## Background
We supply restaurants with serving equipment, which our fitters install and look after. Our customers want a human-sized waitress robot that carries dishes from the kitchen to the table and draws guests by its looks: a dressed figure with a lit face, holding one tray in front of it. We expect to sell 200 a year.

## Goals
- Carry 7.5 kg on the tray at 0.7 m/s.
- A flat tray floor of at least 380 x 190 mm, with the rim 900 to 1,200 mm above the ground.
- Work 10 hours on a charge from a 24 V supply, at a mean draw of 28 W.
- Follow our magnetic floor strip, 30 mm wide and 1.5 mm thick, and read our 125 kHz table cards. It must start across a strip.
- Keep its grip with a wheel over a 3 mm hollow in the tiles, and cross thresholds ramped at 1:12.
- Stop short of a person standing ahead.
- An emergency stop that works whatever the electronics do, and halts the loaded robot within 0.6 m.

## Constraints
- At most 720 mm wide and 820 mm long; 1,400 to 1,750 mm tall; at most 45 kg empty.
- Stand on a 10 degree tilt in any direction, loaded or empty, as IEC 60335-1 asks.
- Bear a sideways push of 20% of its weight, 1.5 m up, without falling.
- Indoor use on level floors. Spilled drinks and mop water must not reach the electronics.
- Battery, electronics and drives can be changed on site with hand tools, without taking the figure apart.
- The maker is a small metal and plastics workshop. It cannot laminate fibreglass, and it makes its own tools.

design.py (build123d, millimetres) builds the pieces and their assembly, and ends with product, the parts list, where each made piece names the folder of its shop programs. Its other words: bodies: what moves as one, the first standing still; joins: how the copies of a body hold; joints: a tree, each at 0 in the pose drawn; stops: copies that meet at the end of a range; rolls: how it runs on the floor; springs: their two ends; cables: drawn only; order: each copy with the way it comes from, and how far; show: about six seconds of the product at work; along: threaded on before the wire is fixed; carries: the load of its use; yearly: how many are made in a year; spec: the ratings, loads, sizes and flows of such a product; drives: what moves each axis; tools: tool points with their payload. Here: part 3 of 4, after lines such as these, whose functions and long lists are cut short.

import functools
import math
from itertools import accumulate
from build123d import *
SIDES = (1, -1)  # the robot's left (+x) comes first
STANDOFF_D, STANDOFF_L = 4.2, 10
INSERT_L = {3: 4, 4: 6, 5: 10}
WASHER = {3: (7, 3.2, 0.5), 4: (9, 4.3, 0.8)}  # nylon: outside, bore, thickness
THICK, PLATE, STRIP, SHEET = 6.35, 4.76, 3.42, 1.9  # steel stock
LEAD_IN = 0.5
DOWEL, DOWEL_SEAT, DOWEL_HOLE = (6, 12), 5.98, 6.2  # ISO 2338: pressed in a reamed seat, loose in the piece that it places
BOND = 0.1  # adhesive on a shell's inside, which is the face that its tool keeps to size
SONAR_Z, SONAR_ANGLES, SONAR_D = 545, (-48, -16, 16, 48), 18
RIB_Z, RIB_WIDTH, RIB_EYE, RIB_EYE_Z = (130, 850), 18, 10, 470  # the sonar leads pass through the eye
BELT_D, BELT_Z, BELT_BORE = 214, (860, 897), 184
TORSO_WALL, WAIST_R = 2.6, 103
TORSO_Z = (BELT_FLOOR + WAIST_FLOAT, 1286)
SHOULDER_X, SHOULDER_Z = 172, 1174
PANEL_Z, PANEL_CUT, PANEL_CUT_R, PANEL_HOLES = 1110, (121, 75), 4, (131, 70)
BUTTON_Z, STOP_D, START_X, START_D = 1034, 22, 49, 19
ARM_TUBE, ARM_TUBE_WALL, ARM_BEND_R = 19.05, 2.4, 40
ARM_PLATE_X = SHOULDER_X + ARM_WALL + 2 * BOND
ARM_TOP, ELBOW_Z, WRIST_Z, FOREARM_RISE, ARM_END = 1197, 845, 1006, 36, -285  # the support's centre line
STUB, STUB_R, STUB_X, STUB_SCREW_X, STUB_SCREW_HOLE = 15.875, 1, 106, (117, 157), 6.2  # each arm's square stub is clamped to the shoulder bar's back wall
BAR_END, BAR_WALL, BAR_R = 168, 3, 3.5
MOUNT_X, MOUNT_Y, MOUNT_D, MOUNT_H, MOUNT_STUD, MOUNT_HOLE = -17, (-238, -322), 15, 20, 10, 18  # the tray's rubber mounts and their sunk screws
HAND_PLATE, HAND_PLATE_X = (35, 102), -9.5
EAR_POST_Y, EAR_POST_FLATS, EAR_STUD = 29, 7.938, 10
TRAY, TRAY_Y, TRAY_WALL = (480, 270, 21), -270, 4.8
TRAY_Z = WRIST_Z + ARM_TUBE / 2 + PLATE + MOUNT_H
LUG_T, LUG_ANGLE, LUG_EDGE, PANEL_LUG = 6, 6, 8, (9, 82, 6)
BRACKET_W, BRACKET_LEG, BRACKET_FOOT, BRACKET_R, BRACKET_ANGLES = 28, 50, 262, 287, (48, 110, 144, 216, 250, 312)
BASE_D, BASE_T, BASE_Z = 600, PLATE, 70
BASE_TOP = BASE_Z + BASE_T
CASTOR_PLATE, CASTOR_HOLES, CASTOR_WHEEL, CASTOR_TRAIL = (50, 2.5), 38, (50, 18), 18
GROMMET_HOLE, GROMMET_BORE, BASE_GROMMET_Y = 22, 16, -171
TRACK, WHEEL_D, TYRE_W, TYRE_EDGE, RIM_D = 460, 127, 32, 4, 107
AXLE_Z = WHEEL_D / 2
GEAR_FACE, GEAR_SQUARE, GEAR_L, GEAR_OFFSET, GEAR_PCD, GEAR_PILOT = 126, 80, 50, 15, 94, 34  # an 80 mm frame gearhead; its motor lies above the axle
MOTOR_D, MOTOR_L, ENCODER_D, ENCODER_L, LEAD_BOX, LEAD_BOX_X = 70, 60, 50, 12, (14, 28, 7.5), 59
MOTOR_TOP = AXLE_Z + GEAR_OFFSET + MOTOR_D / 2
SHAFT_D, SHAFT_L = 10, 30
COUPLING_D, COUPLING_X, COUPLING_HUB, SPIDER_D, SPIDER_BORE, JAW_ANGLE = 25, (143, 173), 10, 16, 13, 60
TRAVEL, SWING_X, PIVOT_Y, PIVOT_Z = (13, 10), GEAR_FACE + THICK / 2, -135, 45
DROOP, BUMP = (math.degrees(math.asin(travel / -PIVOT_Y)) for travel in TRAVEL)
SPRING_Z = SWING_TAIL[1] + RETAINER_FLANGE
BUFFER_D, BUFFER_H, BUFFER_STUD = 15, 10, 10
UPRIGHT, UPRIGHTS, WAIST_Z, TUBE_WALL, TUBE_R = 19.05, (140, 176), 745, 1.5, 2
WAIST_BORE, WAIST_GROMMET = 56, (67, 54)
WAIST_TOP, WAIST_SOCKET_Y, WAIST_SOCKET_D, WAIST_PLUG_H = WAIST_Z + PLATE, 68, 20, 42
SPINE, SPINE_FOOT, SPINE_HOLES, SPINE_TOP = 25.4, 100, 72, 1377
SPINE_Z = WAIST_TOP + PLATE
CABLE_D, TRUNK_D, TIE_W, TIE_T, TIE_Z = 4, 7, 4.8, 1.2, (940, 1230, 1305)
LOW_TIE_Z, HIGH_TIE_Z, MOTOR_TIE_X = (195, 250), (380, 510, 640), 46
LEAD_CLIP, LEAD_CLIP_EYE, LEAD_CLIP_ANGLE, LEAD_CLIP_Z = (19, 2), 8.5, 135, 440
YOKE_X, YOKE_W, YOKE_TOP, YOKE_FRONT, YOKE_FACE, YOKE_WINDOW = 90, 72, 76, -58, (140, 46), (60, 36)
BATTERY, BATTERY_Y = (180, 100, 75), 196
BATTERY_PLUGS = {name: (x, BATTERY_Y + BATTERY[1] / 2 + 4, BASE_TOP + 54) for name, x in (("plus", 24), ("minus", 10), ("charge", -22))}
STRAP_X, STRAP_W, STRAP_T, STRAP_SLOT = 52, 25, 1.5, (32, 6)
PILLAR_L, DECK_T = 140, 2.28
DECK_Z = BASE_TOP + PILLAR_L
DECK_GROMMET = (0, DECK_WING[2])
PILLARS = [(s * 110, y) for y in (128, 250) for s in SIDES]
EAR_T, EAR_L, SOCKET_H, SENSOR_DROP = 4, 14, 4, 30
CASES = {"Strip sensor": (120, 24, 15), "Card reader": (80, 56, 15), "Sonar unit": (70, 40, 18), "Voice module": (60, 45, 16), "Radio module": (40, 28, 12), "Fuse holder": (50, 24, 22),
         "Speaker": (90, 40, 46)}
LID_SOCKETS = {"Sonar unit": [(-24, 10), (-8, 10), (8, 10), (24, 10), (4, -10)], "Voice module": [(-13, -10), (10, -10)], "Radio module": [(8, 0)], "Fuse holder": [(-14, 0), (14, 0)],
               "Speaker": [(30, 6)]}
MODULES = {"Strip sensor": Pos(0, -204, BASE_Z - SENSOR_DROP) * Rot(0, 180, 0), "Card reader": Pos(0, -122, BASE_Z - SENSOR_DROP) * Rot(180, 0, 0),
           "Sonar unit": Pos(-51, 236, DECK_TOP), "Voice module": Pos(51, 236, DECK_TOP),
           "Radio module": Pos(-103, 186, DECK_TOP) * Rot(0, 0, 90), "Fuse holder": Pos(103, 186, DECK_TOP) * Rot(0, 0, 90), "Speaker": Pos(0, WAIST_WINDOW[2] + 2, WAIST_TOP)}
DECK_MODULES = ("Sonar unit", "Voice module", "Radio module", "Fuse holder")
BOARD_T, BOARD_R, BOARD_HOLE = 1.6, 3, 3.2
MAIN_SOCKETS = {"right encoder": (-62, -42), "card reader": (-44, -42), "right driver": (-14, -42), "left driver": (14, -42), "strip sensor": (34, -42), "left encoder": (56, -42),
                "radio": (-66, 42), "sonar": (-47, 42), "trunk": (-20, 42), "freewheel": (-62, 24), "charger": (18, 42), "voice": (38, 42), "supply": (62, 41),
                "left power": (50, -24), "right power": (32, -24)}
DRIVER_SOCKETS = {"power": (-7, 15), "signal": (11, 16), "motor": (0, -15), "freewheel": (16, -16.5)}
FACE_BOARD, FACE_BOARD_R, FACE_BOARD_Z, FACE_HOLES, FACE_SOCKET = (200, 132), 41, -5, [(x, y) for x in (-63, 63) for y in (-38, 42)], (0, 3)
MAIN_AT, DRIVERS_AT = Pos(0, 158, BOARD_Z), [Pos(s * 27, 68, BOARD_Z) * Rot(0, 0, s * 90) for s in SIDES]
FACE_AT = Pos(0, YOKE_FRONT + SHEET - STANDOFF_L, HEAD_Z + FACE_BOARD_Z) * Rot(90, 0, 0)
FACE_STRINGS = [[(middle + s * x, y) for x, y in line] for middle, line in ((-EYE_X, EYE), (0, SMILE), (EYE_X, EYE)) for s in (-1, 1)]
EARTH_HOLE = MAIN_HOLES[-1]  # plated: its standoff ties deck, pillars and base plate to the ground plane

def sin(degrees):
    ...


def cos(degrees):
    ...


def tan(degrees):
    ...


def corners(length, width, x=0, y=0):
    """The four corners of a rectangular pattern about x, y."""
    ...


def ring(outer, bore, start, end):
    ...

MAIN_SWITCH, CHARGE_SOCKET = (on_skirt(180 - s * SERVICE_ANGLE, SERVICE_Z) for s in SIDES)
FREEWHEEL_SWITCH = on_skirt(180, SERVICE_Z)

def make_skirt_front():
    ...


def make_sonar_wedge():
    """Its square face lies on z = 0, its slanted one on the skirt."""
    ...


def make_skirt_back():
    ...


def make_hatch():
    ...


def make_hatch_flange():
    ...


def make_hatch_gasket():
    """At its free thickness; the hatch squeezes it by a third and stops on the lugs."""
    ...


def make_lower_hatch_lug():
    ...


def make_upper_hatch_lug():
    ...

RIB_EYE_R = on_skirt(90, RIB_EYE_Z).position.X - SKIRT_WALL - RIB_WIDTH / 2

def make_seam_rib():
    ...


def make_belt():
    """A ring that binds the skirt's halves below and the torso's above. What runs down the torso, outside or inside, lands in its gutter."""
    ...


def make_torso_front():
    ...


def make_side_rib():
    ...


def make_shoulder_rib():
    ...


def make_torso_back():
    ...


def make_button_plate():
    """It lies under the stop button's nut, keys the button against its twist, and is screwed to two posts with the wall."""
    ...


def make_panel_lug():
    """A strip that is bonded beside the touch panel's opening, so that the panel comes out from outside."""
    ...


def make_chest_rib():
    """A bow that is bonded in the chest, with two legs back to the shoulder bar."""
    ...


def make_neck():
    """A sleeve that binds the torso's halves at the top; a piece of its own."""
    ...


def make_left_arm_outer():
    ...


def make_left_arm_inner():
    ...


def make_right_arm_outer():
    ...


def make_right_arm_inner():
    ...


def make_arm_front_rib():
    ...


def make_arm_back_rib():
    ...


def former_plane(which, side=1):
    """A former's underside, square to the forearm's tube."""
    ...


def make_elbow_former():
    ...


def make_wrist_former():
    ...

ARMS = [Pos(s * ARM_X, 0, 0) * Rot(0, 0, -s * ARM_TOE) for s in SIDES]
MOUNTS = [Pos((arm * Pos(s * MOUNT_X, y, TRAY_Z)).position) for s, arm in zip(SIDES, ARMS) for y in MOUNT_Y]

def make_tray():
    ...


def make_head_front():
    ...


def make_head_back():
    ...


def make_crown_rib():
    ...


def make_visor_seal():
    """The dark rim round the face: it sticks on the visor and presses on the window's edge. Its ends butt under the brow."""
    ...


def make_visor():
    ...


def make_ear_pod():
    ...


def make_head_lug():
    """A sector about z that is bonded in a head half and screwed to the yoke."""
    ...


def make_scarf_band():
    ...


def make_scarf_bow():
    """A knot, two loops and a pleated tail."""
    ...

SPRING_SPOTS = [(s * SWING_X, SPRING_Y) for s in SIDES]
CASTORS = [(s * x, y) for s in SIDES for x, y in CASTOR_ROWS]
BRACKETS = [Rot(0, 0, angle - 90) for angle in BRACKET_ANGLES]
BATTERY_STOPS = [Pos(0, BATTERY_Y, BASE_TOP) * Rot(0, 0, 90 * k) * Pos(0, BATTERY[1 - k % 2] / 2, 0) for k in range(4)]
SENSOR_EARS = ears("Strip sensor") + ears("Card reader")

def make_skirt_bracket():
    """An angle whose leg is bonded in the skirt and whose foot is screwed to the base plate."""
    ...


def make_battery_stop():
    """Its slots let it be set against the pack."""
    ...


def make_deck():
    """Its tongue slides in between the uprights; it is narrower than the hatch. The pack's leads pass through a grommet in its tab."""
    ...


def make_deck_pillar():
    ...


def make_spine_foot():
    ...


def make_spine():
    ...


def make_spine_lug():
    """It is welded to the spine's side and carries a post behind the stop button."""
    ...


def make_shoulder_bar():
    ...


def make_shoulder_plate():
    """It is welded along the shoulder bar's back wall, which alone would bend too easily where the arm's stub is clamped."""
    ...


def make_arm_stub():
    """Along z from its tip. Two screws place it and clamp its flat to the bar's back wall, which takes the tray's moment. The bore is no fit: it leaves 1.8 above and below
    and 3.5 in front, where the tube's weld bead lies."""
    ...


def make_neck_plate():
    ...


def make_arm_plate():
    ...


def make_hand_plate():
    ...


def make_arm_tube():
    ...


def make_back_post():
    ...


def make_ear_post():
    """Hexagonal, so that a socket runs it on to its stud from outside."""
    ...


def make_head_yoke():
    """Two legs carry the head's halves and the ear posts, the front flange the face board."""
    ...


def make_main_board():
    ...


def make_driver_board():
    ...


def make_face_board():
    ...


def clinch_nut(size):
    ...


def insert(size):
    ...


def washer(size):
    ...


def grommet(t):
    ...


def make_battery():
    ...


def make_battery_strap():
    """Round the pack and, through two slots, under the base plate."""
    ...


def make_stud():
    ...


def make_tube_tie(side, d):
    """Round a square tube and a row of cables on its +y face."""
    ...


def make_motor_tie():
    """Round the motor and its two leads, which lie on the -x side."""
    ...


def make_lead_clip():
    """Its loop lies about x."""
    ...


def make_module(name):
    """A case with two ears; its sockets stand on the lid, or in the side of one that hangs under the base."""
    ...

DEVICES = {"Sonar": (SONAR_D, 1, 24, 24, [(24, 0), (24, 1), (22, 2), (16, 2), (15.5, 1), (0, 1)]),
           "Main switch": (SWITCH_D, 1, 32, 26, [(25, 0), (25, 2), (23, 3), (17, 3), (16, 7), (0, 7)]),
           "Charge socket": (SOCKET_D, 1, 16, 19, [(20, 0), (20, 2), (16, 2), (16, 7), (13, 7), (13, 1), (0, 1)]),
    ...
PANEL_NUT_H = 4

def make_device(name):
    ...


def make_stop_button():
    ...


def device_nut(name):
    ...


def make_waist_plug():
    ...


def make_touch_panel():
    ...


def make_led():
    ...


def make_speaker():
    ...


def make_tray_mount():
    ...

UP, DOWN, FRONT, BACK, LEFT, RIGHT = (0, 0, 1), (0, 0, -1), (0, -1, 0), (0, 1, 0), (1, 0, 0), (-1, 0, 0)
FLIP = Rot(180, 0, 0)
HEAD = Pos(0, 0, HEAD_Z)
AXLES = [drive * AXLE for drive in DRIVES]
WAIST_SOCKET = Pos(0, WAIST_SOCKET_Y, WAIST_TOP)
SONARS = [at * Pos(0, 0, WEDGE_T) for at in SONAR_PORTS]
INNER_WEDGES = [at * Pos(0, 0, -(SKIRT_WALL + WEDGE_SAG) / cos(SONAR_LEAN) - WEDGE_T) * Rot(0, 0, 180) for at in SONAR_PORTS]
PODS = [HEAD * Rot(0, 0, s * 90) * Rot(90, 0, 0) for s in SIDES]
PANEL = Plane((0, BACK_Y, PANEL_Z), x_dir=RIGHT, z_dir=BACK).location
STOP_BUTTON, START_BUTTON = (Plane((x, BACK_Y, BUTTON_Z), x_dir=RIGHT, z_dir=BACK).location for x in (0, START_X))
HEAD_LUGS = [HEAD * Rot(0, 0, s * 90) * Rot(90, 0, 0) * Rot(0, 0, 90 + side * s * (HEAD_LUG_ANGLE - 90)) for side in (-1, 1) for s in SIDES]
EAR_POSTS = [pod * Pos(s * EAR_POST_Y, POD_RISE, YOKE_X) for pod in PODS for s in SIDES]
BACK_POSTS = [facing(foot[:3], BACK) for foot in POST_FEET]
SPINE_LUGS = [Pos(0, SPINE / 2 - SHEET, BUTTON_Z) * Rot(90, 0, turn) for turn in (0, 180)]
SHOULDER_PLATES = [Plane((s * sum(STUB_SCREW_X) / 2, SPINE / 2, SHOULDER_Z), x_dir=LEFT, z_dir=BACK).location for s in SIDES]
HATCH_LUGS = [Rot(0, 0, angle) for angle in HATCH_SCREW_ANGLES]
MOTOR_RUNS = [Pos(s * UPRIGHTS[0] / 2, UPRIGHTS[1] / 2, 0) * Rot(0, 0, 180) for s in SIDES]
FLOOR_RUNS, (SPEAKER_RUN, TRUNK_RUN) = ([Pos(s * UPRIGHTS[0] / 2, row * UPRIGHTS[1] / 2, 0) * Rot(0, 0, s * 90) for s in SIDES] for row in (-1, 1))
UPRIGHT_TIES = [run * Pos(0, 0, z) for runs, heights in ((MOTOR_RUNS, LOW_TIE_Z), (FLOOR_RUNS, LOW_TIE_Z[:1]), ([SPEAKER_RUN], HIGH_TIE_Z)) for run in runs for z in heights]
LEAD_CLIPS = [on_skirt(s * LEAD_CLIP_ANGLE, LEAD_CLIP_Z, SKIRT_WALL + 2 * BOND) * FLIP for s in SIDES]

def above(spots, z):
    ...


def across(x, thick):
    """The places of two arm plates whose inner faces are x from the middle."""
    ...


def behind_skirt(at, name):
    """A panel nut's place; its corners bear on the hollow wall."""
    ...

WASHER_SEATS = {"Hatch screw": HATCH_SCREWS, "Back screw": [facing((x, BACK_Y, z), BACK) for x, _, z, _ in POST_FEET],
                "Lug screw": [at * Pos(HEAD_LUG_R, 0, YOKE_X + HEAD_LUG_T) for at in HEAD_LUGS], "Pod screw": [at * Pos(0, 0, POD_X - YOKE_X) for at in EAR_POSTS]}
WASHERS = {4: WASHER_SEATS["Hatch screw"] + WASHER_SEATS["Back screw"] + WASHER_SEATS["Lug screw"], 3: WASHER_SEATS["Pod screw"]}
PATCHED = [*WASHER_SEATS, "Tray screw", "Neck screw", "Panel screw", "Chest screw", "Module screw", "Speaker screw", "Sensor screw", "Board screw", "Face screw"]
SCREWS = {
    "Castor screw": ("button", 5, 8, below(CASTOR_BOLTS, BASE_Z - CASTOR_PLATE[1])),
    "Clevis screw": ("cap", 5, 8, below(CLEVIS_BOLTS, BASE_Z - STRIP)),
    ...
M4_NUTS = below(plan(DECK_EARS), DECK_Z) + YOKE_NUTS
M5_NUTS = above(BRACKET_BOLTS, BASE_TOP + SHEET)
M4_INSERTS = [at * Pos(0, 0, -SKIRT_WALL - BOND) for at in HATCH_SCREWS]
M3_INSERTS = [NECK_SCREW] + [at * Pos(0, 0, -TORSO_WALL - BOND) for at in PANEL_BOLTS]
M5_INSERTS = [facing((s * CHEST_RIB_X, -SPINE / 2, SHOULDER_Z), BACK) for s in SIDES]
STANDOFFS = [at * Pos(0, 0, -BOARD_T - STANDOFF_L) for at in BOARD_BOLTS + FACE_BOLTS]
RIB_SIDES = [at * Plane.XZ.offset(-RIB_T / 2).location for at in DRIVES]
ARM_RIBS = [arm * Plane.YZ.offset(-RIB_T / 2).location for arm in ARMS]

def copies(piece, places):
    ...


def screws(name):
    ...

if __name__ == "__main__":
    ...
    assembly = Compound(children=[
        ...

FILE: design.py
        WAIST_SOCKET * make_device("Waist socket"),  # Waist socket-1
        WAIST_SOCKET * Pos(0, 0, -PLATE) * FLIP * device_nut("Waist socket"),  # Waist socket nut-1
        WAIST_SOCKET * make_waist_plug(),  # Waist plug-1
        MODULES["Speaker"] * make_speaker(),  # Speaker-1
        Pos(0, BASE_GROMMET_Y, BASE_Z) * grommet(BASE_T),  # Base grommet-1
        Pos(*WAIST_GROMMET, WAIST_Z) * grommet(PLATE),  # Waist grommet-1
        Pos(*DECK_GROMMET, DECK_Z) * grommet(DECK_T),  # Deck grommet-1
        *copies(make_tube_tie(UPRIGHT, CABLE_D), UPRIGHT_TIES),  # Upright tie
        *copies(make_tube_tie(UPRIGHT, TRUNK_D), [TRUNK_RUN * Pos(0, 0, z) for z in HIGH_TIE_Z]),  # Trunk tie
        *copies(make_motor_tie(), [at * Pos(-GEAR_OFFSET, 0, MOTOR_TIE_X) for at in AXLES]),  # Motor tie
        *copies(make_battery_stop(), BATTERY_STOPS),  # Battery stop
        Pos(0, BATTERY_Y, BASE_TOP) * make_battery(),  # Battery-1
        *copies(make_battery_strap(), [Pos(s * STRAP_X, 0, 0) for s in SIDES]),  # Battery strap
        *copies(make_deck_pillar(), above(PILLARS, BASE_TOP)),  # Deck pillar
        Pos(0, 0, DECK_Z) * make_deck(),  # Deck-1
        MAIN_AT * make_main_board(),  # Main board-1
        *copies(make_driver_board(), DRIVERS_AT),  # Driver board
        MODULES["Strip sensor"] * make_module("Strip sensor"),  # Strip sensor-1
        MODULES["Card reader"] * make_module("Card reader"),  # Card reader-1
        MODULES["Sonar unit"] * make_module("Sonar unit"),  # Sonar unit-1
        MODULES["Voice module"] * make_module("Voice module"),  # Voice module-1
        MODULES["Radio module"] * make_module("Radio module"),  # Radio module-1
        MODULES["Fuse holder"] * make_module("Fuse holder"),  # Fuse holder-1
        *copies(ring(10, 4.3, -SENSOR_DROP, 0), SENSOR_EARS),  # Sensor spacer
        make_skirt_front(),  # Skirt front-1
        make_skirt_back(),  # Skirt back-1
        *copies(make_seam_rib(), RIB_SIDES),  # Seam rib
        *copies(make_skirt_bracket(), BRACKETS),  # Skirt bracket
        *copies(make_lower_hatch_lug(), HATCH_LUGS),  # Lower hatch lug
        *copies(make_upper_hatch_lug(), HATCH_LUGS),  # Upper hatch lug
        make_hatch_flange(),  # Hatch flange-1
        make_hatch_gasket(),  # Hatch gasket-1
        make_hatch(),  # Hatch-1
        *copies(make_lead_clip(), LEAD_CLIPS),  # Lead clip
        make_belt(),  # Belt-1
        *copies(make_device("Sonar"), SONARS),  # Sonar
        *copies(make_sonar_wedge(), [at * Rot(0, 180, 0) for at in SONARS] + INNER_WEDGES),  # Sonar wedge
        *copies(device_nut("Sonar"), [at * FLIP for at in INNER_WEDGES]),  # Sonar nut
        MAIN_SWITCH * make_device("Main switch"),  # Main switch-1
        behind_skirt(MAIN_SWITCH, "Main switch") * device_nut("Main switch"),  # Main switch nut-1
        CHARGE_SOCKET * make_device("Charge socket"),  # Charge socket-1
        behind_skirt(CHARGE_SOCKET, "Charge socket") * device_nut("Charge socket"),  # Charge socket nut-1
        FREEWHEEL_SWITCH * make_device("Freewheel switch"),  # Freewheel switch-1
        behind_skirt(FREEWHEEL_SWITCH, "Freewheel switch") * device_nut("Freewheel switch"),  # Freewheel switch nut-1
        Pos(0, 0, WAIST_TOP) * make_spine_foot(),  # Spine foot-1
        Pos(0, 0, SPINE_Z) * make_spine(),  # Spine-1
        *copies(make_shoulder_bar(), [Pos(s * SPINE / 2, 0, SHOULDER_Z) * Rot(0, s * 90, 0) for s in SIDES]),  # Shoulder bar
        *copies(make_shoulder_plate(), SHOULDER_PLATES),  # Shoulder plate
        Pos(0, 0, SPINE_TOP) * make_neck_plate(),  # Neck plate-1
        *copies(make_spine_lug(), SPINE_LUGS),  # Spine lug
        *copies(make_tube_tie(SPINE, CABLE_D), [Pos(0, 0, z) for z in TIE_Z]),  # Cable tie
        *copies(make_arm_tube(), ARMS),  # Arm tube
        *copies(make_arm_plate(), across(ARM_PLATE_X, THICK)),  # Arm plate
        *copies(make_arm_stub(), [Pos(s * STUB_X, (SPINE - STUB) / 2 - BAR_WALL, SHOULDER_Z) * Rot(0, s * 90, 0) for s in SIDES]),  # Arm stub
        *copies(make_hand_plate(), [arm * Pos(s * HAND_PLATE_X, sum(MOUNT_Y) / 2, WRIST_Z + ARM_TUBE / 2) * Rot(0, 0, 90 - 90 * s) for s, arm in zip(SIDES, ARMS)]),  # Hand plate
        ARMS[0] * make_left_arm_outer(),  # Left arm outer-1
        ARMS[0] * make_left_arm_inner(),  # Left arm inner-1
        ARMS[1] * make_right_arm_outer(),  # Right arm outer-1
        ARMS[1] * make_right_arm_inner(),  # Right arm inner-1
        *copies(make_arm_front_rib(), ARM_RIBS),  # Arm front rib
        *copies(make_arm_back_rib(), ARM_RIBS),  # Arm back rib
        *copies(make_elbow_former(), [arm * former_plane("elbow", s).location for s, arm in zip(SIDES, ARMS)]),  # Elbow former
        *copies(make_wrist_former(), [arm * former_plane("wrist", s).location for s, arm in zip(SIDES, ARMS)]),  # Wrist former
        *copies(make_tray_mount(), MOUNTS),  # Tray mount
        Pos(0, TRAY_Y, TRAY_Z) * make_tray(),  # Tray-1
        make_torso_front(),  # Torso front-1
        *copies(make_side_rib(), RIB_SIDES),  # Side rib
        *copies(make_shoulder_rib(), RIB_SIDES),  # Shoulder rib
        make_chest_rib(),  # Chest rib-1
        make_torso_back(),  # Torso back-1
        *copies(make_back_post(), BACK_POSTS),  # Back post
        PANEL * make_touch_panel(),  # Touch panel-1
        *copies(make_panel_lug(), [PANEL * Pos(s * PANEL_HOLES[0] / 2, 0, -TORSO_WALL - BOND - PANEL_LUG[2]) for s in SIDES]),  # Panel lug
        STOP_BUTTON * make_stop_button(),  # Stop button-1
        STOP_BUTTON * Pos(0, 0, -TORSO_WALL - SHEET) * make_button_plate(),  # Button plate-1
        STOP_BUTTON * Pos(0, 0, -TORSO_WALL - SHEET) * FLIP * device_nut("Stop button"),  # Stop button nut-1
        START_BUTTON * make_device("Start button"),  # Start button-1
        START_BUTTON * Pos(0, 0, -TORSO_WALL) * FLIP * device_nut("Start button"),  # Start button nut-1
        make_neck(),  # Neck-1
        make_scarf_band(),  # Scarf band-1
        make_scarf_bow(),  # Scarf bow-1
        HEAD * make_head_yoke(),  # Head yoke-1
        FACE_AT * make_face_board(),  # Face board-1
        *copies(make_led(), [FACE_AT * Pos(x, y, BOARD_T) for string in FACE_STRINGS for x, y in string]),  # LED
        *copies(make_stud(), [at * Pos(0, 0, -SHEET) for at in EAR_POSTS]),  # Ear stud
        *copies(make_ear_post(), EAR_POSTS),  # Ear post
        HEAD * make_head_front(),  # Head front-1
        HEAD * make_head_back(),  # Head back-1
        HEAD * make_visor(),  # Visor-1
        HEAD * make_visor_seal(),  # Visor seal-1
        HEAD * RIB_SIDES[0] * make_crown_rib(),  # Crown rib-1
        *copies(make_head_lug(), HEAD_LUGS),  # Head lug
        *copies(make_ear_pod(), PODS),  # Ear pod
        *copies(clinch_nut(4), M4_NUTS),  # Clinch nut M4
        *copies(clinch_nut(5), M5_NUTS),  # Clinch nut M5
        *copies(insert(3), M3_INSERTS),  # Insert M3
        *copies(insert(4), M4_INSERTS),  # Insert M4
        *copies(insert(5), M5_INSERTS),  # Insert M5
        *copies(ring(STANDOFF_D, 3, 0, STANDOFF_L), STANDOFFS),  # Standoff
        *copies(washer(3), WASHERS[3]),  # Washer M3
        *copies(washer(4), WASHERS[4]),  # Washer M4
        *screws("Castor screw"),  # Castor screw
        *screws("Clevis screw"),  # Clevis screw
        *screws("Pivot screw"),  # Pivot screw
        *screws("Motor screw"),  # Motor screw
        *screws("Housing screw"),  # Housing screw
        *screws("Wheel screw"),  # Wheel screw
        *screws("Foot screw"),  # Foot screw
        *screws("Base screw"),  # Base screw
        *screws("Stop screw"),  # Stop screw
        *screws("Pillar screw"),  # Pillar screw
        *screws("Deck screw"),  # Deck screw
        *screws("Module screw"),  # Module screw
        *screws("Speaker screw"),  # Speaker screw
        *screws("Sensor screw"),  # Sensor screw
        *screws("Board screw"),  # Board screw
        *screws("Face screw"),  # Face screw
        *screws("Spine screw"),  # Spine screw
        *screws("Shoulder screw"),  # Shoulder screw
        *screws("Back post screw"),  # Back post screw
        *screws("Chest screw"),  # Chest screw
        *screws("Back screw"),  # Back screw
        *screws("Neck screw"),  # Neck screw
        *screws("Hatch screw"),  # Hatch screw
        *screws("Panel screw"),  # Panel screw
        *screws("Yoke screw"),  # Yoke screw
        *screws("Lug screw"),  # Lug screw
        *screws("Pod screw"),  # Pod screw
        *screws("Tray screw"),  # Tray screw
    ])


# ---------------------------------------------------------------- the product

def named(piece, *numbers):
    return [f"{piece}-{n}" for n in numbers]


def span(piece, first, last=None):
    """The copies first to last, or the first so many."""
    return named(piece, *(range(first, last + 1) if last else range(1, first + 1)))


def put(names, way=UP, travel=60):
    return {"put": [names] if isinstance(names, str) else names, "from": [round(v, 5) for v in way], "travel": travel}


def along(piece, places, numbers, travel, sign=1):
    """Steps that bring each of these copies along its own axis."""
    ways = {}
    for n in numbers:
        ways.setdefault(tuple(round(v, 5) for v in Plane(places[n - 1]).z_dir * sign), []).append(f"{piece}-{n}")
    return [put(names, way, travel) for way, names in ways.items()]


def drive_in(name, first=1, last=None):
    _, _, length, places = SCREWS[name]
    return along(name, places, range(first, (last or len(places)) + 1), length + 2)


def drive_with_washers(name):
    size = SCREWS[name][1]
    numbers = [n for n, at in enumerate(WASHERS[size], 1) if at in WASHER_SEATS[name]]
    return along(f"Washer M{size}", WASHERS[size], numbers, 10) + drive_in(name)


def lead(d, colour, *points, body=None, radius=4):
    """A cable through points, with corners of so many diameters' radius; its last three points may ride on another body."""
    points, bend = [Vector(p) for p in points], radius * d
    ways = [(b - a).normalized() for a, b in zip(points, points[1:])]
    marks = [(points[0], ways[0])]
    for corner, a, b in zip(points[1:], ways, ways[1:]):
        reach = bend * tan(a.get_angle(b) / 2)
        marks += [(corner - a * reach, a), (corner + b * reach, b)]
    marks.append((points[-1], ways[-1]))
    return {"d": d, "finish": f"{colour} rubber",
            "through": [[body if body and k >= len(marks) - 3 else "frame", [round(v, 2) for v in p], [round(v, 4) for v in way]] for k, (p, way) in enumerate(marks)]}


def at_height(point, z):
    return Vector(point.X, point.Y, z)


def main_socket(name):
    return (MAIN_AT * Pos(*MAIN_SOCKETS[name], BOARD_T)).position


def driver_socket(k, name):
    return (DRIVERS_AT[k] * Pos(*DRIVER_SOCKETS[name], BOARD_T)).position


def lid_socket(name, k):
    return (MODULES[name] * Pos(*LID_SOCKETS[name][k], CASES[name][2] + SOCKET_H)).position


def tail(at, name, more=0, aside=0):
    """A panel device's terminals, or a point further out from them."""
    return (at * Pos(aside, 0, -DEVICES[name][2] - more)).position


def hop(start, z, end, *between):
    """Up from one socket, across at a height and down into another."""
    return [start, at_height(start, z), *(Vector(x, y, z) for x, y in between), at_height(end, z), end]


def lane(run, z, aside=0, d=CABLE_D):
    """A lead's place on an upright, under its ties."""
    return (run * Pos(aside, (UPRIGHT + d) / 2, z)).position


def motor_lead(k, n, start, z):
    """The motor's (0) or the encoder's (1) lead. It is tied to the upright and to the motor, and only the bow between them gives with the suspension."""
    s, y, low, bow = SIDES[k], (n - 0.5) * CABLE_D, MOTOR_TOP + CABLE_D / 2, LOW_TIE_Z[0] - 25
    top = lane(MOTOR_RUNS[k], z, s * (n - 1) * CABLE_D)
    round_upright = [(s * 104, p.Y, z) for p in (start, top)] * n
    return lead(CABLE_D, ("black", "grey")[n], start, at_height(start, z), *round_upright, top, at_height(top, bow), (top.X, y, bow), (s * 22, y, bow), (s * 22, y, low),
                (s * LEAD_BOX_X, y, low), body=f"{HANDS[k]} arm")


def floor_lead(k, name, z=298):
    """From a sensor under the base through its grommet, up a front upright, and over the motor to the rear one."""
    start, end, over = (MODULES[name] * Pos(-3, CASES[name][1] / 2 + SOCKET_H, 8)).position, main_socket(name.lower()), sum(LOW_TIE_Z) / 2
    rear = lane(MOTOR_RUNS[k], over, SIDES[k] * CABLE_D)
    return lead(CABLE_D, "grey", start, (start.X, BASE_GROMMET_Y, start.Z), (start.X, BASE_GROMMET_Y, 100), lane(FLOOR_RUNS[k], 160), lane(FLOOR_RUNS[k], over),
                lane(FLOOR_RUNS[k], over) + (0, 40, 0), rear, at_height(rear, z), (SIDES[k] * 22, rear.Y, z), at_height(end, z), end)


def pack_lead(plug, x):
    """From the pack up through the deck's grommet."""
    y = DECK_GROMMET[1]
    return [plug, (plug.X, y + 10, plug.Z), (plug.X, y + 10, 160), (x, y, 195)]


def sonar_lead(k):
    """Plugged at the head on the bench, it runs round inside the skirt, through a rib's eye and a clip, and down to the unit behind the hatch."""
    s, up, end = math.copysign(1, SONAR_ANGLES[k]), 2.1 if k in (0, 3) else -2.1, lid_socket("Sonar unit", k)
    clip = [(LEAD_CLIPS[s < 0] * Pos(s * x, -up, LEAD_CLIP[1] + LEAD_CLIP_EYE / 2 + LEAD_IN)).position for x in (-18, 18)]
    return lead(4, "black", tail(SONARS[k], "Sonar"), tail(SONARS[k], "Sonar", 45), *((s * RIB_EYE_R, y, RIB_EYE_Z + up) for y in (-45, 45)), *clip, at_height(end, 300), end)


def freewheel_lead(aside, end):
    return lead(4, "grey", *(tail(FREEWHEEL_SWITCH, "Freewheel switch", more, aside) for more in (0, 35)), at_height(end, 320), end)


def upper_lead(k, *ends):
    """From the waist plug up the back of the spine, under its ties."""
    x, y = corners(CABLE_D, CABLE_D, 0, WAIST_SOCKET_Y)[k]
    lane = Vector((1.5 - k) * CABLE_D, (SPINE + CABLE_D) / 2, 0)
    return lead(CABLE_D, "black", (x, y, WAIST_TOP + WAIST_PLUG_H), (x, y, 830), at_height(lane, 900), *(at_height(lane, p) if isinstance(p, (int, float)) else p for p in ends))


def service_loop(x, y, top, end):
    """Up inside the torso and down to a socket on its back: the back comes 200 mm off before the lead is taut."""
    return (x, y, BUTTON_Z), (x, y, top), (end.X, y, top), (end.X, y, end.Z), end


HANDS = ("left", "right")
WHITE, BLUE, FRAME_GREY = "#f4f2ec paint", "#0f1a96 paint", "dark grey paint"
ABS, STEEL, SHEET_STEEL, ALUMINIUM = "ABS", "mild steel S235", "steel DC01", "aluminium 6061-T6"
MADE = {
    **dict.fromkeys(["Skirt front", "Skirt back", "Hatch", "Left arm outer", "Left arm inner", "Right arm outer", "Right arm inner", "Neck", "Ear pod"], (ABS, WHITE)),
    **dict.fromkeys(["Belt", "Torso front", "Torso back", "Head front", "Head back"], (ABS, BLUE)),
    **dict.fromkeys(["Tray", "Seam rib", "Side rib", "Shoulder rib", "Arm front rib", "Arm back rib", "Crown rib", "Lower hatch lug", "Upper hatch lug", "Panel lug", "Head lug",
                     "Hatch flange", "Elbow former", "Wrist former"], (ABS, "#f4f2ec plastic")),
    **dict.fromkeys(["Base plate", "Swing arm", "Pivot tube", "Column foot", "Upright", "Waist plate", "Spine foot", "Spine", "Shoulder bar", "Neck plate", "Arm tube", "Arm plate", "Arm stub",
                     "Hand plate", "Spine lug", "Shoulder plate"], (STEEL, FRAME_GREY)),
    **dict.fromkeys(["Battery stop", "Skirt bracket", "Head yoke", "Button plate"], (SHEET_STEEL, "zinc steel")),
    "Clevis": (STEEL, "zinc steel"),
    **dict.fromkeys(["Bearing housing", "Spring retainer", "Deck pillar", "Back post", "Ear post"], (ALUMINIUM, "aluminium")),
    **dict.fromkeys(["Main board", "Driver board"], ("FR4", "green plastic")),
    "Face board": ("FR4", "#0a14d8 plastic"), "Visor": ("acrylic", "clear #0610c8"), "Axle": ("steel C45", "blackened steel"),
    "Axle spacer": ("free-cutting steel 11SMnPb30", "zinc steel"), "Pivot pin": ("hardened shaft steel", "steel"), "Pivot bush": ("phosphor bronze", "bronze"),
    "Chest rib": ("PETG", "#f4f2ec plastic"), "Spring": ("stainless steel 304", "stainless steel"), "Deck": ("aluminium 5052-H32", "aluminium"), "Sonar wedge": (ABS, "black plastic"),
}
STANDARDS = {"cap": "ISO4762", "button": "ISO7380", "pan": "ISO7045", "countersunk": "ISO10642"}
# Heads that show are touched in; those in the tray get wet
SCREW_FINISH = {**dict.fromkeys(["Hatch screw", "Neck screw", "Pod screw"], WHITE), **dict.fromkeys(["Back screw", "Face screw"], BLUE), "Tray screw": "stainless steel"}
GEARMOTOR = "geared DC motor 24 V 25 W, 80 mm frame, 20:1, 150 rpm, with Hall encoder"
SCARF, SCARF_RED = "ready-tied polyester neck scarf", "#9c1220 fabric"
CASTOR = "swivel plate castor 50 mm with polyurethane tread, 70 mm high, 40 kg"
WHEEL = "polyurethane drive wheel 127 x 32 on an aluminium centre, 12 mm keyed bore, 150 kg"


def bought(name, finish, material, grams, **more):
    return {"bought": name, "finish": finish, "material": material, "grams": grams, **more}


def thread(male, d, pitch, start, end):
    return {"male": male, "d": d, "pitch": pitch, "from": [0, 0, start], "to": [0, 0, end]}


def device(piece, name, finish, grams, *threads):
    d, pitch, length = DEVICES[piece][:3]
    return {piece: bought(name, finish, "PA6", grams, threads=[thread(True, d, pitch, 0, 4 - length), *threads]),
            f"{piece} nut": bought(f"panel nut M{d}x{pitch}", "nickel", "brass C360", 5, threads=[thread(False, d, pitch, 0, PANEL_NUT_H)])}


BOUGHT = {
    "Castor plate": bought(CASTOR, "zinc steel", STEEL, 75), "Castor fork": bought(CASTOR, "zinc steel", STEEL, 65), "Castor wheel": bought(CASTOR, "dark grey plastic", "PA6", 45),
    "Gearmotor": bought(GEARMOTOR, "grey paint", "aluminium A380", 1500), "Gearmotor shaft": bought(GEARMOTOR, "steel", "steel C45", 40),
    "Wheel hub": bought(WHEEL, "aluminium", ALUMINIUM, 290), "Tyre": bought(WHEEL, "dark grey rubber", "rubber", 135),
    "Coupling hub": bought("hub of a 25 mm jaw coupling, keyed 10 mm bore, 5 N m", "aluminium", ALUMINIUM, 13,
                           threads=[{"male": False, "d": 4, "pitch": 0.7, "from": [0, COUPLING_D / 2, COUPLING_HUB / 2], "to": [0, SHAFT_D / 2, COUPLING_HUB / 2]}]),
    "Coupling spider": bought("spider of a 25 mm jaw coupling, 92 Shore A", "#e0a020 plastic", "TPU", 2), "Set screw": {"bought": "ISO4026 M4x5"},
    "Bearing outer ring": {"bought": "BEARING 6001"}, "Bearing inner ring": {"bought": "BEARING 6001"},
    "Circlip": bought("internal circlip DIN 472 28 x 1.2", "blackened steel", "spring steel", 2, flexible=True),
    "Coupling key": bought("parallel key DIN 6885 A 3 x 3 x 10", "steel", "steel C45", 0.7), "Wheel key": bought("parallel key DIN 6885 A 4 x 4 x 14", "steel", "steel C45", 1.7),
    "Wheel washer": bought("mudguard washer 5.3 x 20 x 1.5", "zinc steel", STEEL, 3.5),
    "Buffer": bought("rubber buffer 15 x 10 with an M5 stud", "black rubber", "rubber", 6, threads=[thread(True, 5, 0.8, 0, BUFFER_STUD)]),
    "Lock washer": bought("wedge-lock washer pair DIN 25201 M5", "zinc steel", "steel C45", 0.5),
    "Dowel": {"bought": f"ISO2338 {DOWEL[0]}x{DOWEL[1]}"}, "Ear stud": {"bought": f"STUD M3x{EAR_STUD}"},
    **dict.fromkeys(["Cable tie", "Upright tie", "Trunk tie"], bought("nylon cable tie 4.8 x 200", "black plastic", "PA6", 1)), "Motor tie": bought("nylon cable tie 4.8 x 300", "black plastic", "PA6", 1.6),
    "Lead clip": bought("self-adhesive cable tie mount 19 x 19, with its tie", "black plastic", "PA6", 1.2), "Deck grommet": bought("rubber grommet for a 22 mm hole in 2.4 mm", "black rubber", "rubber", 2),
    "Hatch gasket": bought("self-adhesive closed-cell EPDM foam strip 8 x 3", "black foam", "foam", 4), **{f"Washer M{size}": {"bought": f"NYLON M{size}"} for size in WASHER},
    **dict.fromkeys(["Base grommet", "Waist grommet"], bought("rubber grommet for a 22 mm hole in 5 mm", "black rubber", "rubber", 3)),
    "LED": bought("diffused white LED 5 mm, 3 V 20 mA", "white plastic", "PC", 0.3),
    "Visor seal": bought("self-adhesive EPDM strip 6 x 2", "black rubber", "rubber EPDM", 9),
    "Battery": bought("lithium battery pack 24 V 12 Ah in a hard case, with protection board, thermistor and fused charge port", "black plastic", ABS, 2400),
    "Battery strap": bought("hook-and-loop strap 25 x 450", "black fabric", "fabric", 9),
    "Strip sensor": bought("magnetic guide strip sensor, 8 points, 24 V 1 W", "black plastic", ABS, 110), "Card reader": bought("RFID card reader 125 kHz, 5 V 0.5 W", "grey plastic", ABS, 80),
    "Sonar unit": bought("four-channel ultrasonic sensor controller module 5 V 0.3 W", "black plastic", ABS, 55), "Voice module": bought("voice player with 2 x 3 W amplifier, 24 V", "black plastic", ABS, 60),
    "Radio module": bought("radio module 433 MHz 5 V 0.1 W", "grey plastic", ABS, 18), "Fuse holder": bought("blade fuse holder with 10 A fuse", "black plastic", "PA6", 30),
    "Sensor spacer": bought("nylon spacer 10 x 4.3 x 30", "white plastic", "PA6", 2),
    **device("Sonar", "ultrasonic sensor head M18, 40 kHz", "black plastic", 14), **device("Main switch", "circuit breaker switch 10 A 32 V, 20 mm hole", "black plastic", 25),
    **device("Charge socket", "GX16 charge socket, 4 poles, 5 A", "nickel", 14), **device("Stop button", "latching emergency stop button 22 mm, two normally closed contacts, 3 A", "#c8201c plastic", 55),
    **device("Start button", "lit push button 19 mm, 5 V", "stainless steel", 22), **device("Freewheel switch", "sealed selector switch 16 mm, 3 poles, 5 A", "black plastic", 16),
    "Touch panel": bought("serial touch panel 4.3 inch, 5 V 1.5 W", "black plastic", ABS, 210), "Speaker": bought("cased pair of 40 mm loudspeakers, 4 ohm 3 W", "black plastic", ABS, 110),
    **device("Waist socket", "sealed 20 mm panel socket, 12 poles, 3 A, IP67", "nickel", 20, thread(True, WAIST_SOCKET_D, 1, 2, 10)),
    "Waist plug": bought("sealed 20 mm cable plug, 12 poles, 3 A, IP67, with a screwed ring", "nickel", "brass C360", 35, threads=[thread(False, WAIST_SOCKET_D, 1, 2, 10.5)]),
    "Tray mount": bought("rubber bobbin mount 15 x 20, M4 male and female", "black rubber", "rubber", 8, threads=[thread(True, 4, 0.7, -MOUNT_H, -MOUNT_H - MOUNT_STUD), thread(False, 4, 0.7, 0, -6)]),
    "Scarf band": bought(SCARF, SCARF_RED, "fabric", 5), "Scarf bow": bought(SCARF, SCARF_RED, "fabric", 20),
    "Clinch nut M4": {"bought": "CLINCH M4"}, "Clinch nut M5": {"bought": "CLINCH M5"},
    **{f"Insert M{size}": {"bought": f"INSERT M{size}x{length}"} for size, length in INSERT_L.items()}, "Standoff": {"bought": f"STANDOFF M3x{STANDOFF_L}"},
    **{name: {"bought": f"{STANDARDS[kind]} M{size}x{length}" + " with nylon patch" * (name in PATCHED), "finish": SCREW_FINISH.get(name, "zinc steel")}
       for name, (kind, size, length, _) in SCREWS.items()},
}

def drive_steps(n):
    """Drive 1 is the left one; each is built on the bench."""
    out, inward, (a, b), hand = (3 - 2 * n, 0, 0), (2 * n - 3, 0, 0), (2 * n - 1, 2 * n), HANDS[n - 1]
    return [
        {"group": f"{hand} axle", "steps": [put(f"Axle-{n}"), put(f"Coupling key-{n}", DOWN, 10), put(f"Coupling hub-{b}", inward, 25), put(f"Set screw-{b}", (0, -out[0], 0), 10)]},
        {"group": f"{hand} spindle", "steps": [
            put(f"Bearing housing-{n}"), put([f"Bearing outer ring-{a}", f"Bearing inner ring-{a}"], out, 35), put(f"Axle spacer-{a}", out, 30),
            put([f"Bearing outer ring-{b}", f"Bearing inner ring-{b}"], out, 20), put(f"Circlip-{n}", out, 10), put(f"@{hand} axle", inward, 110)]},
        {"group": f"{hand} weldment", "steps": [put(f"Swing arm-{n}"), put(f"Pivot tube-{n}", out, 60)]},
        {"group": f"{hand} drive", "steps": [
            put(f"@{hand} weldment"), put(f"Pivot bush-{a}", LEFT, 20), put(f"Pivot bush-{b}", RIGHT, 20), put(f"Pivot pin-{n}", out, 105), put(f"Clevis-{n}", UP, 40), *drive_in("Pivot screw", a, b),
            put([f"Gearmotor-{n}", f"Gearmotor shaft-{n}"], inward, 40), *drive_in("Motor screw", 4 * n - 3, 4 * n),
            put(f"Coupling hub-{a}", out, 20), put(f"Set screw-{a}", (0, out[0], 0), 10), put(f"Coupling spider-{n}", out, 15),
            put(f"@{hand} spindle", out, 60), *drive_in("Housing screw", 4 * n - 3, 4 * n), put(f"Axle spacer-{b}", out, 45), put(f"Wheel key-{n}", DOWN, 10),
            put([f"Wheel hub-{n}", f"Tyre-{n}"], out, 40), put(f"Wheel washer-{n}", out, 10), put(f"Lock washer-{n}", out, 10), *drive_in("Wheel screw", n, n),
            put(f"Spring retainer-{n}", UP, 15)]},
        put(f"Spring-{n}", DOWN, 30), put(f"@{hand} drive", DOWN, 80)]


def arm_steps(n):
    out, inward, hand = (3 - 2 * n, 0, 0), (2 * n - 3, 0, 0), HANDS[n - 1]
    parting = Plane(ARMS[n - 1]).x_dir * out[0]
    return [
        {"group": f"{hand} support", "steps": [put(f"Arm plate-{n}"), put(f"Arm stub-{n}", inward, 20), put(f"Arm tube-{n}", out, 20), put(f"Hand plate-{n}", UP, 20)]},
        {"group": f"{hand} sleeve", "steps": [put(f"{hand.title()} arm inner-1"), put([f"Arm front rib-{n}", f"Arm back rib-{n}"], parting, 20)]},
        {"group": f"{hand} limb", "steps": [
            put(f"@{hand} support"), put([f"Elbow former-{n}", f"Wrist former-{n}"], -Plane(ARMS[n - 1] * former_plane("elbow").location).y_dir, 30),
            put(f"@{hand} sleeve", inward, 90), put(f"{hand.title()} arm outer-1", parting, 70), put(named("Tray mount", 2 * n - 1, 2 * n), UP, 35)]},
        put(f"@{hand} limb", out, 80)]


def device_steps(piece, places, wedges=()):
    numbers = range(1, len(places) + 1)
    return [*wedges, *along(piece, places, numbers, 50), *along(f"{piece} nut", places, numbers, 45, -1)]


def into_belt(group, *path):
    """A torso half comes in high and drops into the belt."""
    return {"put": [group], "path": [[0, 0, BELT_Z[1] - TORSO_Z[0] + 2], *path]}


HATCH_LUG_COPIES = span("Lower hatch lug", 3) + span("Upper hatch lug", 3)
ORDER = [
    # the base plate lies upside down until the sensors are on
    put("Base plate-1"), put(span("Dowel", 5), UP, 15), put(span("Dowel", 6, 9), DOWN, 15), put("Base grommet-1", UP, 15), put(span("Deck pillar", 4)), *drive_in("Pillar screw"),
    *({"put": [f"Castor {part}-{n}" for part in ("plate", "fork", "wheel")], "from": DOWN, "travel": 30} for n in range(1, 5)), *drive_in("Castor screw"),
    put(span("Buffer", 2), DOWN, 15), *drive_steps(1), *drive_steps(2), *drive_in("Clevis screw"),
    put(span("Sensor spacer", 4), DOWN, 30), put(["Strip sensor-1", "Card reader-1"], DOWN, 30), *drive_in("Sensor screw"),
    {"group": "column", "steps": [put("Waist plate-1"), put(span("Upright", 4), DOWN, 30), put(span("Column foot", 2), DOWN, 30)]},
    put("@column", UP, 150), *drive_in("Foot screw"), put(span("Dowel", 10, 11), UP, 15), *device_steps("Waist socket", [WAIST_SOCKET]), put("Waist grommet-1", UP, 15),
    put("Speaker-1", UP, 30), *drive_in("Speaker screw"),
    put("Battery-1", UP, 150), put("Battery stop-1", BACK, 30), put(span("Battery stop", 2, 4), UP, 80), *drive_in("Stop screw"), {"put": span("Battery strap", 2), "in_place": "tied"},
    {"group": "electronics", "steps": [
        put("Deck-1"), put(span("Standoff", 14), DOWN, 15), put(span("Clinch nut M4", 8), DOWN, 10), put(["Main board-1", *span("Driver board", 2)], UP, 30), *drive_in("Board screw"),
        put([f"{name}-1" for name in DECK_MODULES], UP, 30), *drive_in("Module screw"), put("Deck grommet-1", UP, 15)]},
    {"put": ["@electronics"], "path": [[0, 0, 10], [0, 250, 0]]}, *drive_in("Deck screw"),
    {"put": span("Upright tie", len(UPRIGHT_TIES)) + span("Trunk tie", 3) + span("Motor tie", 2), "in_place": "tied"},
    *({"group": f"bracket {n}", "steps": [put(f"Skirt bracket-{n}"), put(f"Clinch nut M5-{n}", UP, 10)]} for n in range(1, 7)),
    {"group": "hatchway", "steps": [
        put("Skirt back-1"), put("Hatch flange-1", FRONT, 40), put(HATCH_LUG_COPIES, FRONT, 40), *along("Insert M4", M4_INSERTS, range(1, 7), 10), put("Hatch gasket-1", BACK, 40)]},
    {"group": "skirt", "steps": [
        put("Skirt front-1"), put(span("Seam rib", 2), BACK, 20), put("@hatchway", BACK, 60), put("Belt-1", UP, 40),
        *(put(f"@bracket {n + 1}", (-sin(a), cos(a), 0), 40) for n, a in enumerate(BRACKET_ANGLES)), *along("Lead clip", LEAD_CLIPS, (1, 2), 20),
        *device_steps("Sonar", SONARS, along("Sonar wedge", SONARS, range(1, 5), 20) + along("Sonar wedge", SONARS * 2, range(5, 9), 20, -1)),
        *device_steps("Main switch", [MAIN_SWITCH]), *device_steps("Charge socket", [CHARGE_SOCKET]), *device_steps("Freewheel switch", [FREEWHEEL_SWITCH])]},
    put("@skirt", UP, 800), *drive_in("Base screw"),
    {"group": "upper frame", "steps": [put("Spine-1"), put("Spine foot-1", DOWN, 20), put("Neck plate-1", UP, 20), put(["Shoulder bar-1", "Spine lug-1"], LEFT, 20),
                                       put(["Shoulder bar-2", "Spine lug-2"], RIGHT, 20), put(span("Shoulder plate", 2), BACK, 20)]},
    put("@upper frame", UP, 200), *drive_in("Spine screw"), put("Waist plug-1", UP, 160),
    *arm_steps(1), *arm_steps(2), *drive_in("Shoulder screw"),
    {"put": span("Cable tie", 3), "in_place": "tied"}, put(span("Back post", 4), BACK, 30), put(span("Back post screw", 4), FRONT, 40),
    {"group": "chest", "steps": [put("Chest rib-1"), put(span("Insert M5", 2), BACK, 15), put("Torso front-1", FRONT, 120), put(span("Shoulder rib", 2), BACK, 20)]},
    into_belt("@chest", [0, -115, 0], [0, 0, 200]), put(span("Chest screw", 2), BACK, 40),
    *({"group": f"panel lug {n}", "steps": [put(f"Panel lug-{n}"), put(span("Insert M3", 2 * n, 2 * n + 1), BACK, 10)]} for n in (1, 2)),
    {"group": "back", "steps": [
        put("Torso back-1"), put(span("Side rib", 2), FRONT, 20), put("@panel lug 1", FRONT, 20), put("@panel lug 2", FRONT, 20), put("Touch panel-1", BACK, 40), *drive_in("Panel screw"),
        *device_steps("Start button", [START_BUTTON]), put("Button plate-1", FRONT, 20), *device_steps("Stop button", [STOP_BUTTON])]},
    into_belt("@back", [0, 130, 0]), *drive_with_washers("Back screw"),
    {"group": "collar", "steps": [put("Neck-1"), put("Insert M3-1", BACK, 10)]}, put("@collar", UP, 130), *drive_in("Neck screw"),
    {"group": "display", "steps": [put("Face board-1"), put(span("LED", 24), FRONT, 10)]},
    {"group": "face", "steps": [
        put("Head yoke-1"), put(span("Standoff", 15, 18), BACK, 15), *along("Clinch nut M4", M4_NUTS, range(9, 13), 10), *along("Ear stud", EAR_POSTS, range(1, 5), 15, -1),
        put("@display", FRONT, 30), *drive_in("Face screw"), *along("Ear post", EAR_POSTS, range(1, 5), 20)]},
    put("@face", UP, 40), *drive_in("Yoke screw"),
    {"group": "mask", "steps": [put("Head front-1"), put("Visor-1", BACK, 120), put("Visor seal-1", FRONT, 30), put([*span("Head lug", 2), "Crown rib-1"], BACK, 60)]}, put("@mask", FRONT, 130),
    {"group": "crown", "steps": [put("Head back-1"), put(span("Head lug", 3, 4), FRONT, 60)]}, put("@crown", BACK, 130), *drive_with_washers("Lug screw"),
    put("Ear pod-1", LEFT, 80), put("Ear pod-2", RIGHT, 80), *drive_with_washers("Pod screw"),
    put("Tray-1", UP, 40), *drive_in("Tray screw"), put("Hatch-1", BACK, 40), *drive_with_washers("Hatch screw"), {"put": ["Scarf band-1", "Scarf bow-1"], "in_place": "tied"},
]


def joined(how, names, other):
    return [[name, other, how] for name in ([names] if isinstance(names, str) else names)]


JOINS = [
    # MIG fillet welds
    *joined("weld", span("Upright", 4), "Waist plate-1"), *joined("weld", named("Upright", 1, 3), "Column foot-1"), *joined("weld", named("Upright", 2, 4), "Column foot-2"),
    *joined("weld", ["Spine foot-1", "Neck plate-1", *span("Shoulder bar", 2), *span("Spine lug", 2)], "Spine-1"),
    *(join for n in (1, 2) for join in joined("weld", [f"Arm plate-{n}", f"Hand plate-{n}"], f"Arm tube-{n}")),
    *([f"{a}-{n}", f"{b}-{n}", "weld"] for n in (1, 2) for a, b in (("Arm stub", "Arm plate"), ("Pivot tube", "Swing arm"), ("Shoulder plate", "Shoulder bar"))),
    # gap-filling methacrylate adhesive; brackets, ribs and lugs are bonded in jigs that copy the frame
    *joined("glue", ["Skirt back-1", "Belt-1", *span("Seam rib", 2), *named("Skirt bracket", 1, 6)], "Skirt front-1"),
    *joined("glue", ["Belt-1", *span("Seam rib", 2), *span("Skirt bracket", 2, 5), "Hatch flange-1", *span("Lead clip", 2)], "Skirt back-1"),
    *joined("glue", [*HATCH_LUG_COPIES, "Hatch gasket-1"], "Hatch flange-1"),
    *([f"{former} former-{n}", other, "glue"] for n, hand in enumerate(HANDS, 1) for former in ("Elbow", "Wrist")
      for other in (f"Arm tube-{n}", f"{hand.title()} arm inner-1", f"{hand.title()} arm outer-1")),
    *joined("glue", ["Left arm outer-1", "Arm plate-1"], "Left arm inner-1"), *joined("glue", ["Right arm outer-1", "Arm plate-2"], "Right arm inner-1"),
    *([f"Arm {rib} rib-{n}", f"{hand.title()} arm {half}-1", "glue"] for n, hand in enumerate(HANDS, 1) for rib in ("front", "back") for half in ("inner", "outer")),
    *joined("glue", ["Chest rib-1", *span("Shoulder rib", 2)], "Torso front-1"), *joined("glue", span("Panel lug", 2) + span("Side rib", 2), "Torso back-1"),
    *joined("glue", ["Visor-1", "Crown rib-1", *span("Head lug", 2)], "Head front-1"), *joined("glue", span("Head lug", 3, 4), "Head back-1"), *joined("glue", "Visor seal-1", "Visor-1"),
    # retaining compound
    *([f"Pivot bush-{n}", f"Pivot tube-{(n + 1) // 2}", "glue"] for n in range(1, 5)), *([f"Spring retainer-{n}", f"Swing arm-{n}", "glue"] for n in (1, 2)),
    # the inner rings are also clamped between collar, spacers and wheel; the outer ones lie between a shoulder and a circlip
    *([f"Bearing inner ring-{n}", f"Axle-{(n + 1) // 2}", "press"] for n in range(1, 5)),
    *joined("press", span("Dowel", 9), "Base plate-1"), *joined("press", span("Dowel", 10, 11), "Waist plate-1"), *joined("press", span("Clinch nut M4", 8) + span("Standoff", 14), "Deck-1"),
    *joined("press", span("Clinch nut M4", 9, 12) + span("Standoff", 15, 18) + span("Ear stud", 4), "Head yoke-1"), *([f"Clinch nut M5-{n}", f"Skirt bracket-{n}", "press"] for n in range(1, 7)),
    # the inserts are knurled and set with heat
    *([f"Insert M3-{n + 2}", f"Panel lug-{n // 2 + 1}", "press"] for n in range(4)),
    *([f"Insert M4-{n + 1}", lug, "press"] for n, lug in enumerate(HATCH_LUG_COPIES)),
    *joined("press", "Insert M3-1", "Neck-1"), *joined("press", span("Insert M5", 2), "Chest rib-1"),
    # each LED's two legs pass through the board and are not drawn
    *joined("solder", span("LED", 24), "Face board-1"),
    # the straps close by hook and loop, the cable ties by a pawl
    *joined("tie", span("Battery strap", 2), "Battery-1"), *joined("tie", span("Cable tie", 3), "Spine-1"), *joined("tie", "Scarf band-1", "Neck-1"),
    *([f"Upright tie-{n}", f"Upright-{k}", "tie"] for n, k in enumerate((1, 1, 3, 3, 2, 4, 1, 1, 1), 1)), *joined("tie", span("Trunk tie", 3), "Upright-3"),
    *([f"Motor tie-{n}", f"Gearmotor-{n}", "tie"] for n in (1, 2)),
]

BODIES = {"frame": ["Base plate-1"]}
JOINTS, STOPS, SPRINGS = [], [], []
for n, (hand, s) in enumerate(zip(HANDS, SIDES), 1):
    pair = (2 * n - 1, 2 * n)
    BODIES[f"{hand} arm"] = [*(f"{piece}-{n}" for piece in ("Swing arm", "Pivot tube", "Spring retainer", "Gearmotor", "Bearing housing", "Circlip", "Motor tie")), *named("Pivot bush", *pair),
                             *named("Bearing outer ring", *pair), *span("Motor screw", 4 * n - 3, 4 * n), *span("Housing screw", 4 * n - 3, 4 * n)]
    BODIES[f"{hand} wheel"] = [*(f"{piece}-{n}" for piece in ("Axle", "Gearmotor shaft", "Coupling spider", "Coupling key", "Wheel key", "Wheel hub", "Tyre", "Wheel washer", "Lock washer", "Wheel screw")),
                               *(f"{piece}-{k}" for piece in ("Bearing inner ring", "Axle spacer", "Coupling hub", "Set screw") for k in pair)]
    # on a level floor the arm stands at mid travel; it drops below that only over a dip, or when the robot is lifted
    JOINTS += [{"name": f"{hand} suspension", "type": "hinge", "on": "frame", "moves": f"{hand} arm", "at": [s * SWING_X, PIVOT_Y, PIVOT_Z], "axis": LEFT, "range": [-DROOP, BUMP]},
               {"name": f"{hand} wheel", "type": "hinge", "on": f"{hand} arm", "moves": f"{hand} wheel", "at": [s * TRACK / 2, 0, AXLE_Z], "axis": LEFT}]
    STOPS += [{"joint": f"{hand} suspension", "at": at, "between": [f"{a}-{n}", f"{b}-{n}"]} for at, a, b in ((-DROOP, "Swing arm", "Clevis"), (BUMP, "Spring retainer", "Buffer"))]
    SPRINGS += [{"copy": f"Spring-{n}", "from": [f"{hand} arm", [*SPRING_SPOTS[n - 1], SPRING_Z]], "to": ["frame", [*SPRING_SPOTS[n - 1], BASE_Z]]}]
for n, (x, y) in enumerate(CASTORS, 1):
    BODIES[f"castor fork {n}"], BODIES[f"castor wheel {n}"] = [f"Castor fork-{n}"], [f"Castor wheel-{n}"]
    JOINTS += [{"name": f"swivel {n}", "type": "hinge", "on": "frame", "moves": f"castor fork {n}", "at": [x, y, BASE_Z - 9], "axis": UP},
               {"name": f"castor {n}", "type": "hinge", "on": f"castor fork {n}", "moves": f"castor wheel {n}", "at": [x, y + CASTOR_TRAIL, CASTOR_WHEEL[0] / 2], "axis": LEFT}]

PLUS, MINUS, CHARGE = (Vector(p) for p in BATTERY_PLUGS.values())
FACE_PLUG = (FACE_AT * Pos(FACE_SOCKET)).position
CABLE_Y = YOKE_W / 2 + 10
EARTH_SCREW = (MAIN_AT * Pos(*EARTH_HOLE, BOARD_T + 2.4)).position
SWITCH_PINS, CHARGE_PINS = ([(tail(at, name, 0, s * 3), tail(at, name, 35, s * 3)) for s in SIDES] for at, name in ((MAIN_SWITCH, "Main switch"), (CHARGE_SOCKET, "Charge socket")))
STRIP_LIFT = math.degrees(1.5 / -PIVOT_Y)  # a wheel on the 1.5 mm guide strip

product = {
    "name": "Waitress robot with one tray",
    "yearly": 200,
    "pieces": {**{name: {"folder": name.lower().replace(" ", "_"), "material": material, "finish": finish} for name, (material, finish) in MADE.items()}, **BOUGHT},
    "bodies": BODIES,
    "joins": JOINS,
    "joints": JOINTS,
    "stops": STOPS,
    "springs": SPRINGS,
    # 25 W at 3,000 rpm through 20:1 at 92% gives 1.47 N m; the drivers' limit of 3.2 A gives twice that
    "drives": [{"joint": f"{hand} wheel", "by": [f"Gearmotor-{n}", f"Gearmotor shaft-{n}"], "rated": 1.47, "peak": 2.9, "speed": 900, "brake": False} for n, hand in enumerate(HANDS, 1)],
    "rolls": {"along": FRONT, "wheels": [["left wheel", "Tyre-1"], ["right wheel", "Tyre-2"], *([f"castor {n}", f"Castor wheel-{n}"] for n in range(1, 5))]},
    "tools": [{"on": "Tray-1", "at": [0, TRAY_Y, TRAY_Z + TRAY_WALL], "payload_kg": 7.5}],
    "carries": [{"on": ["Tray-1"], "newtons": 75}],
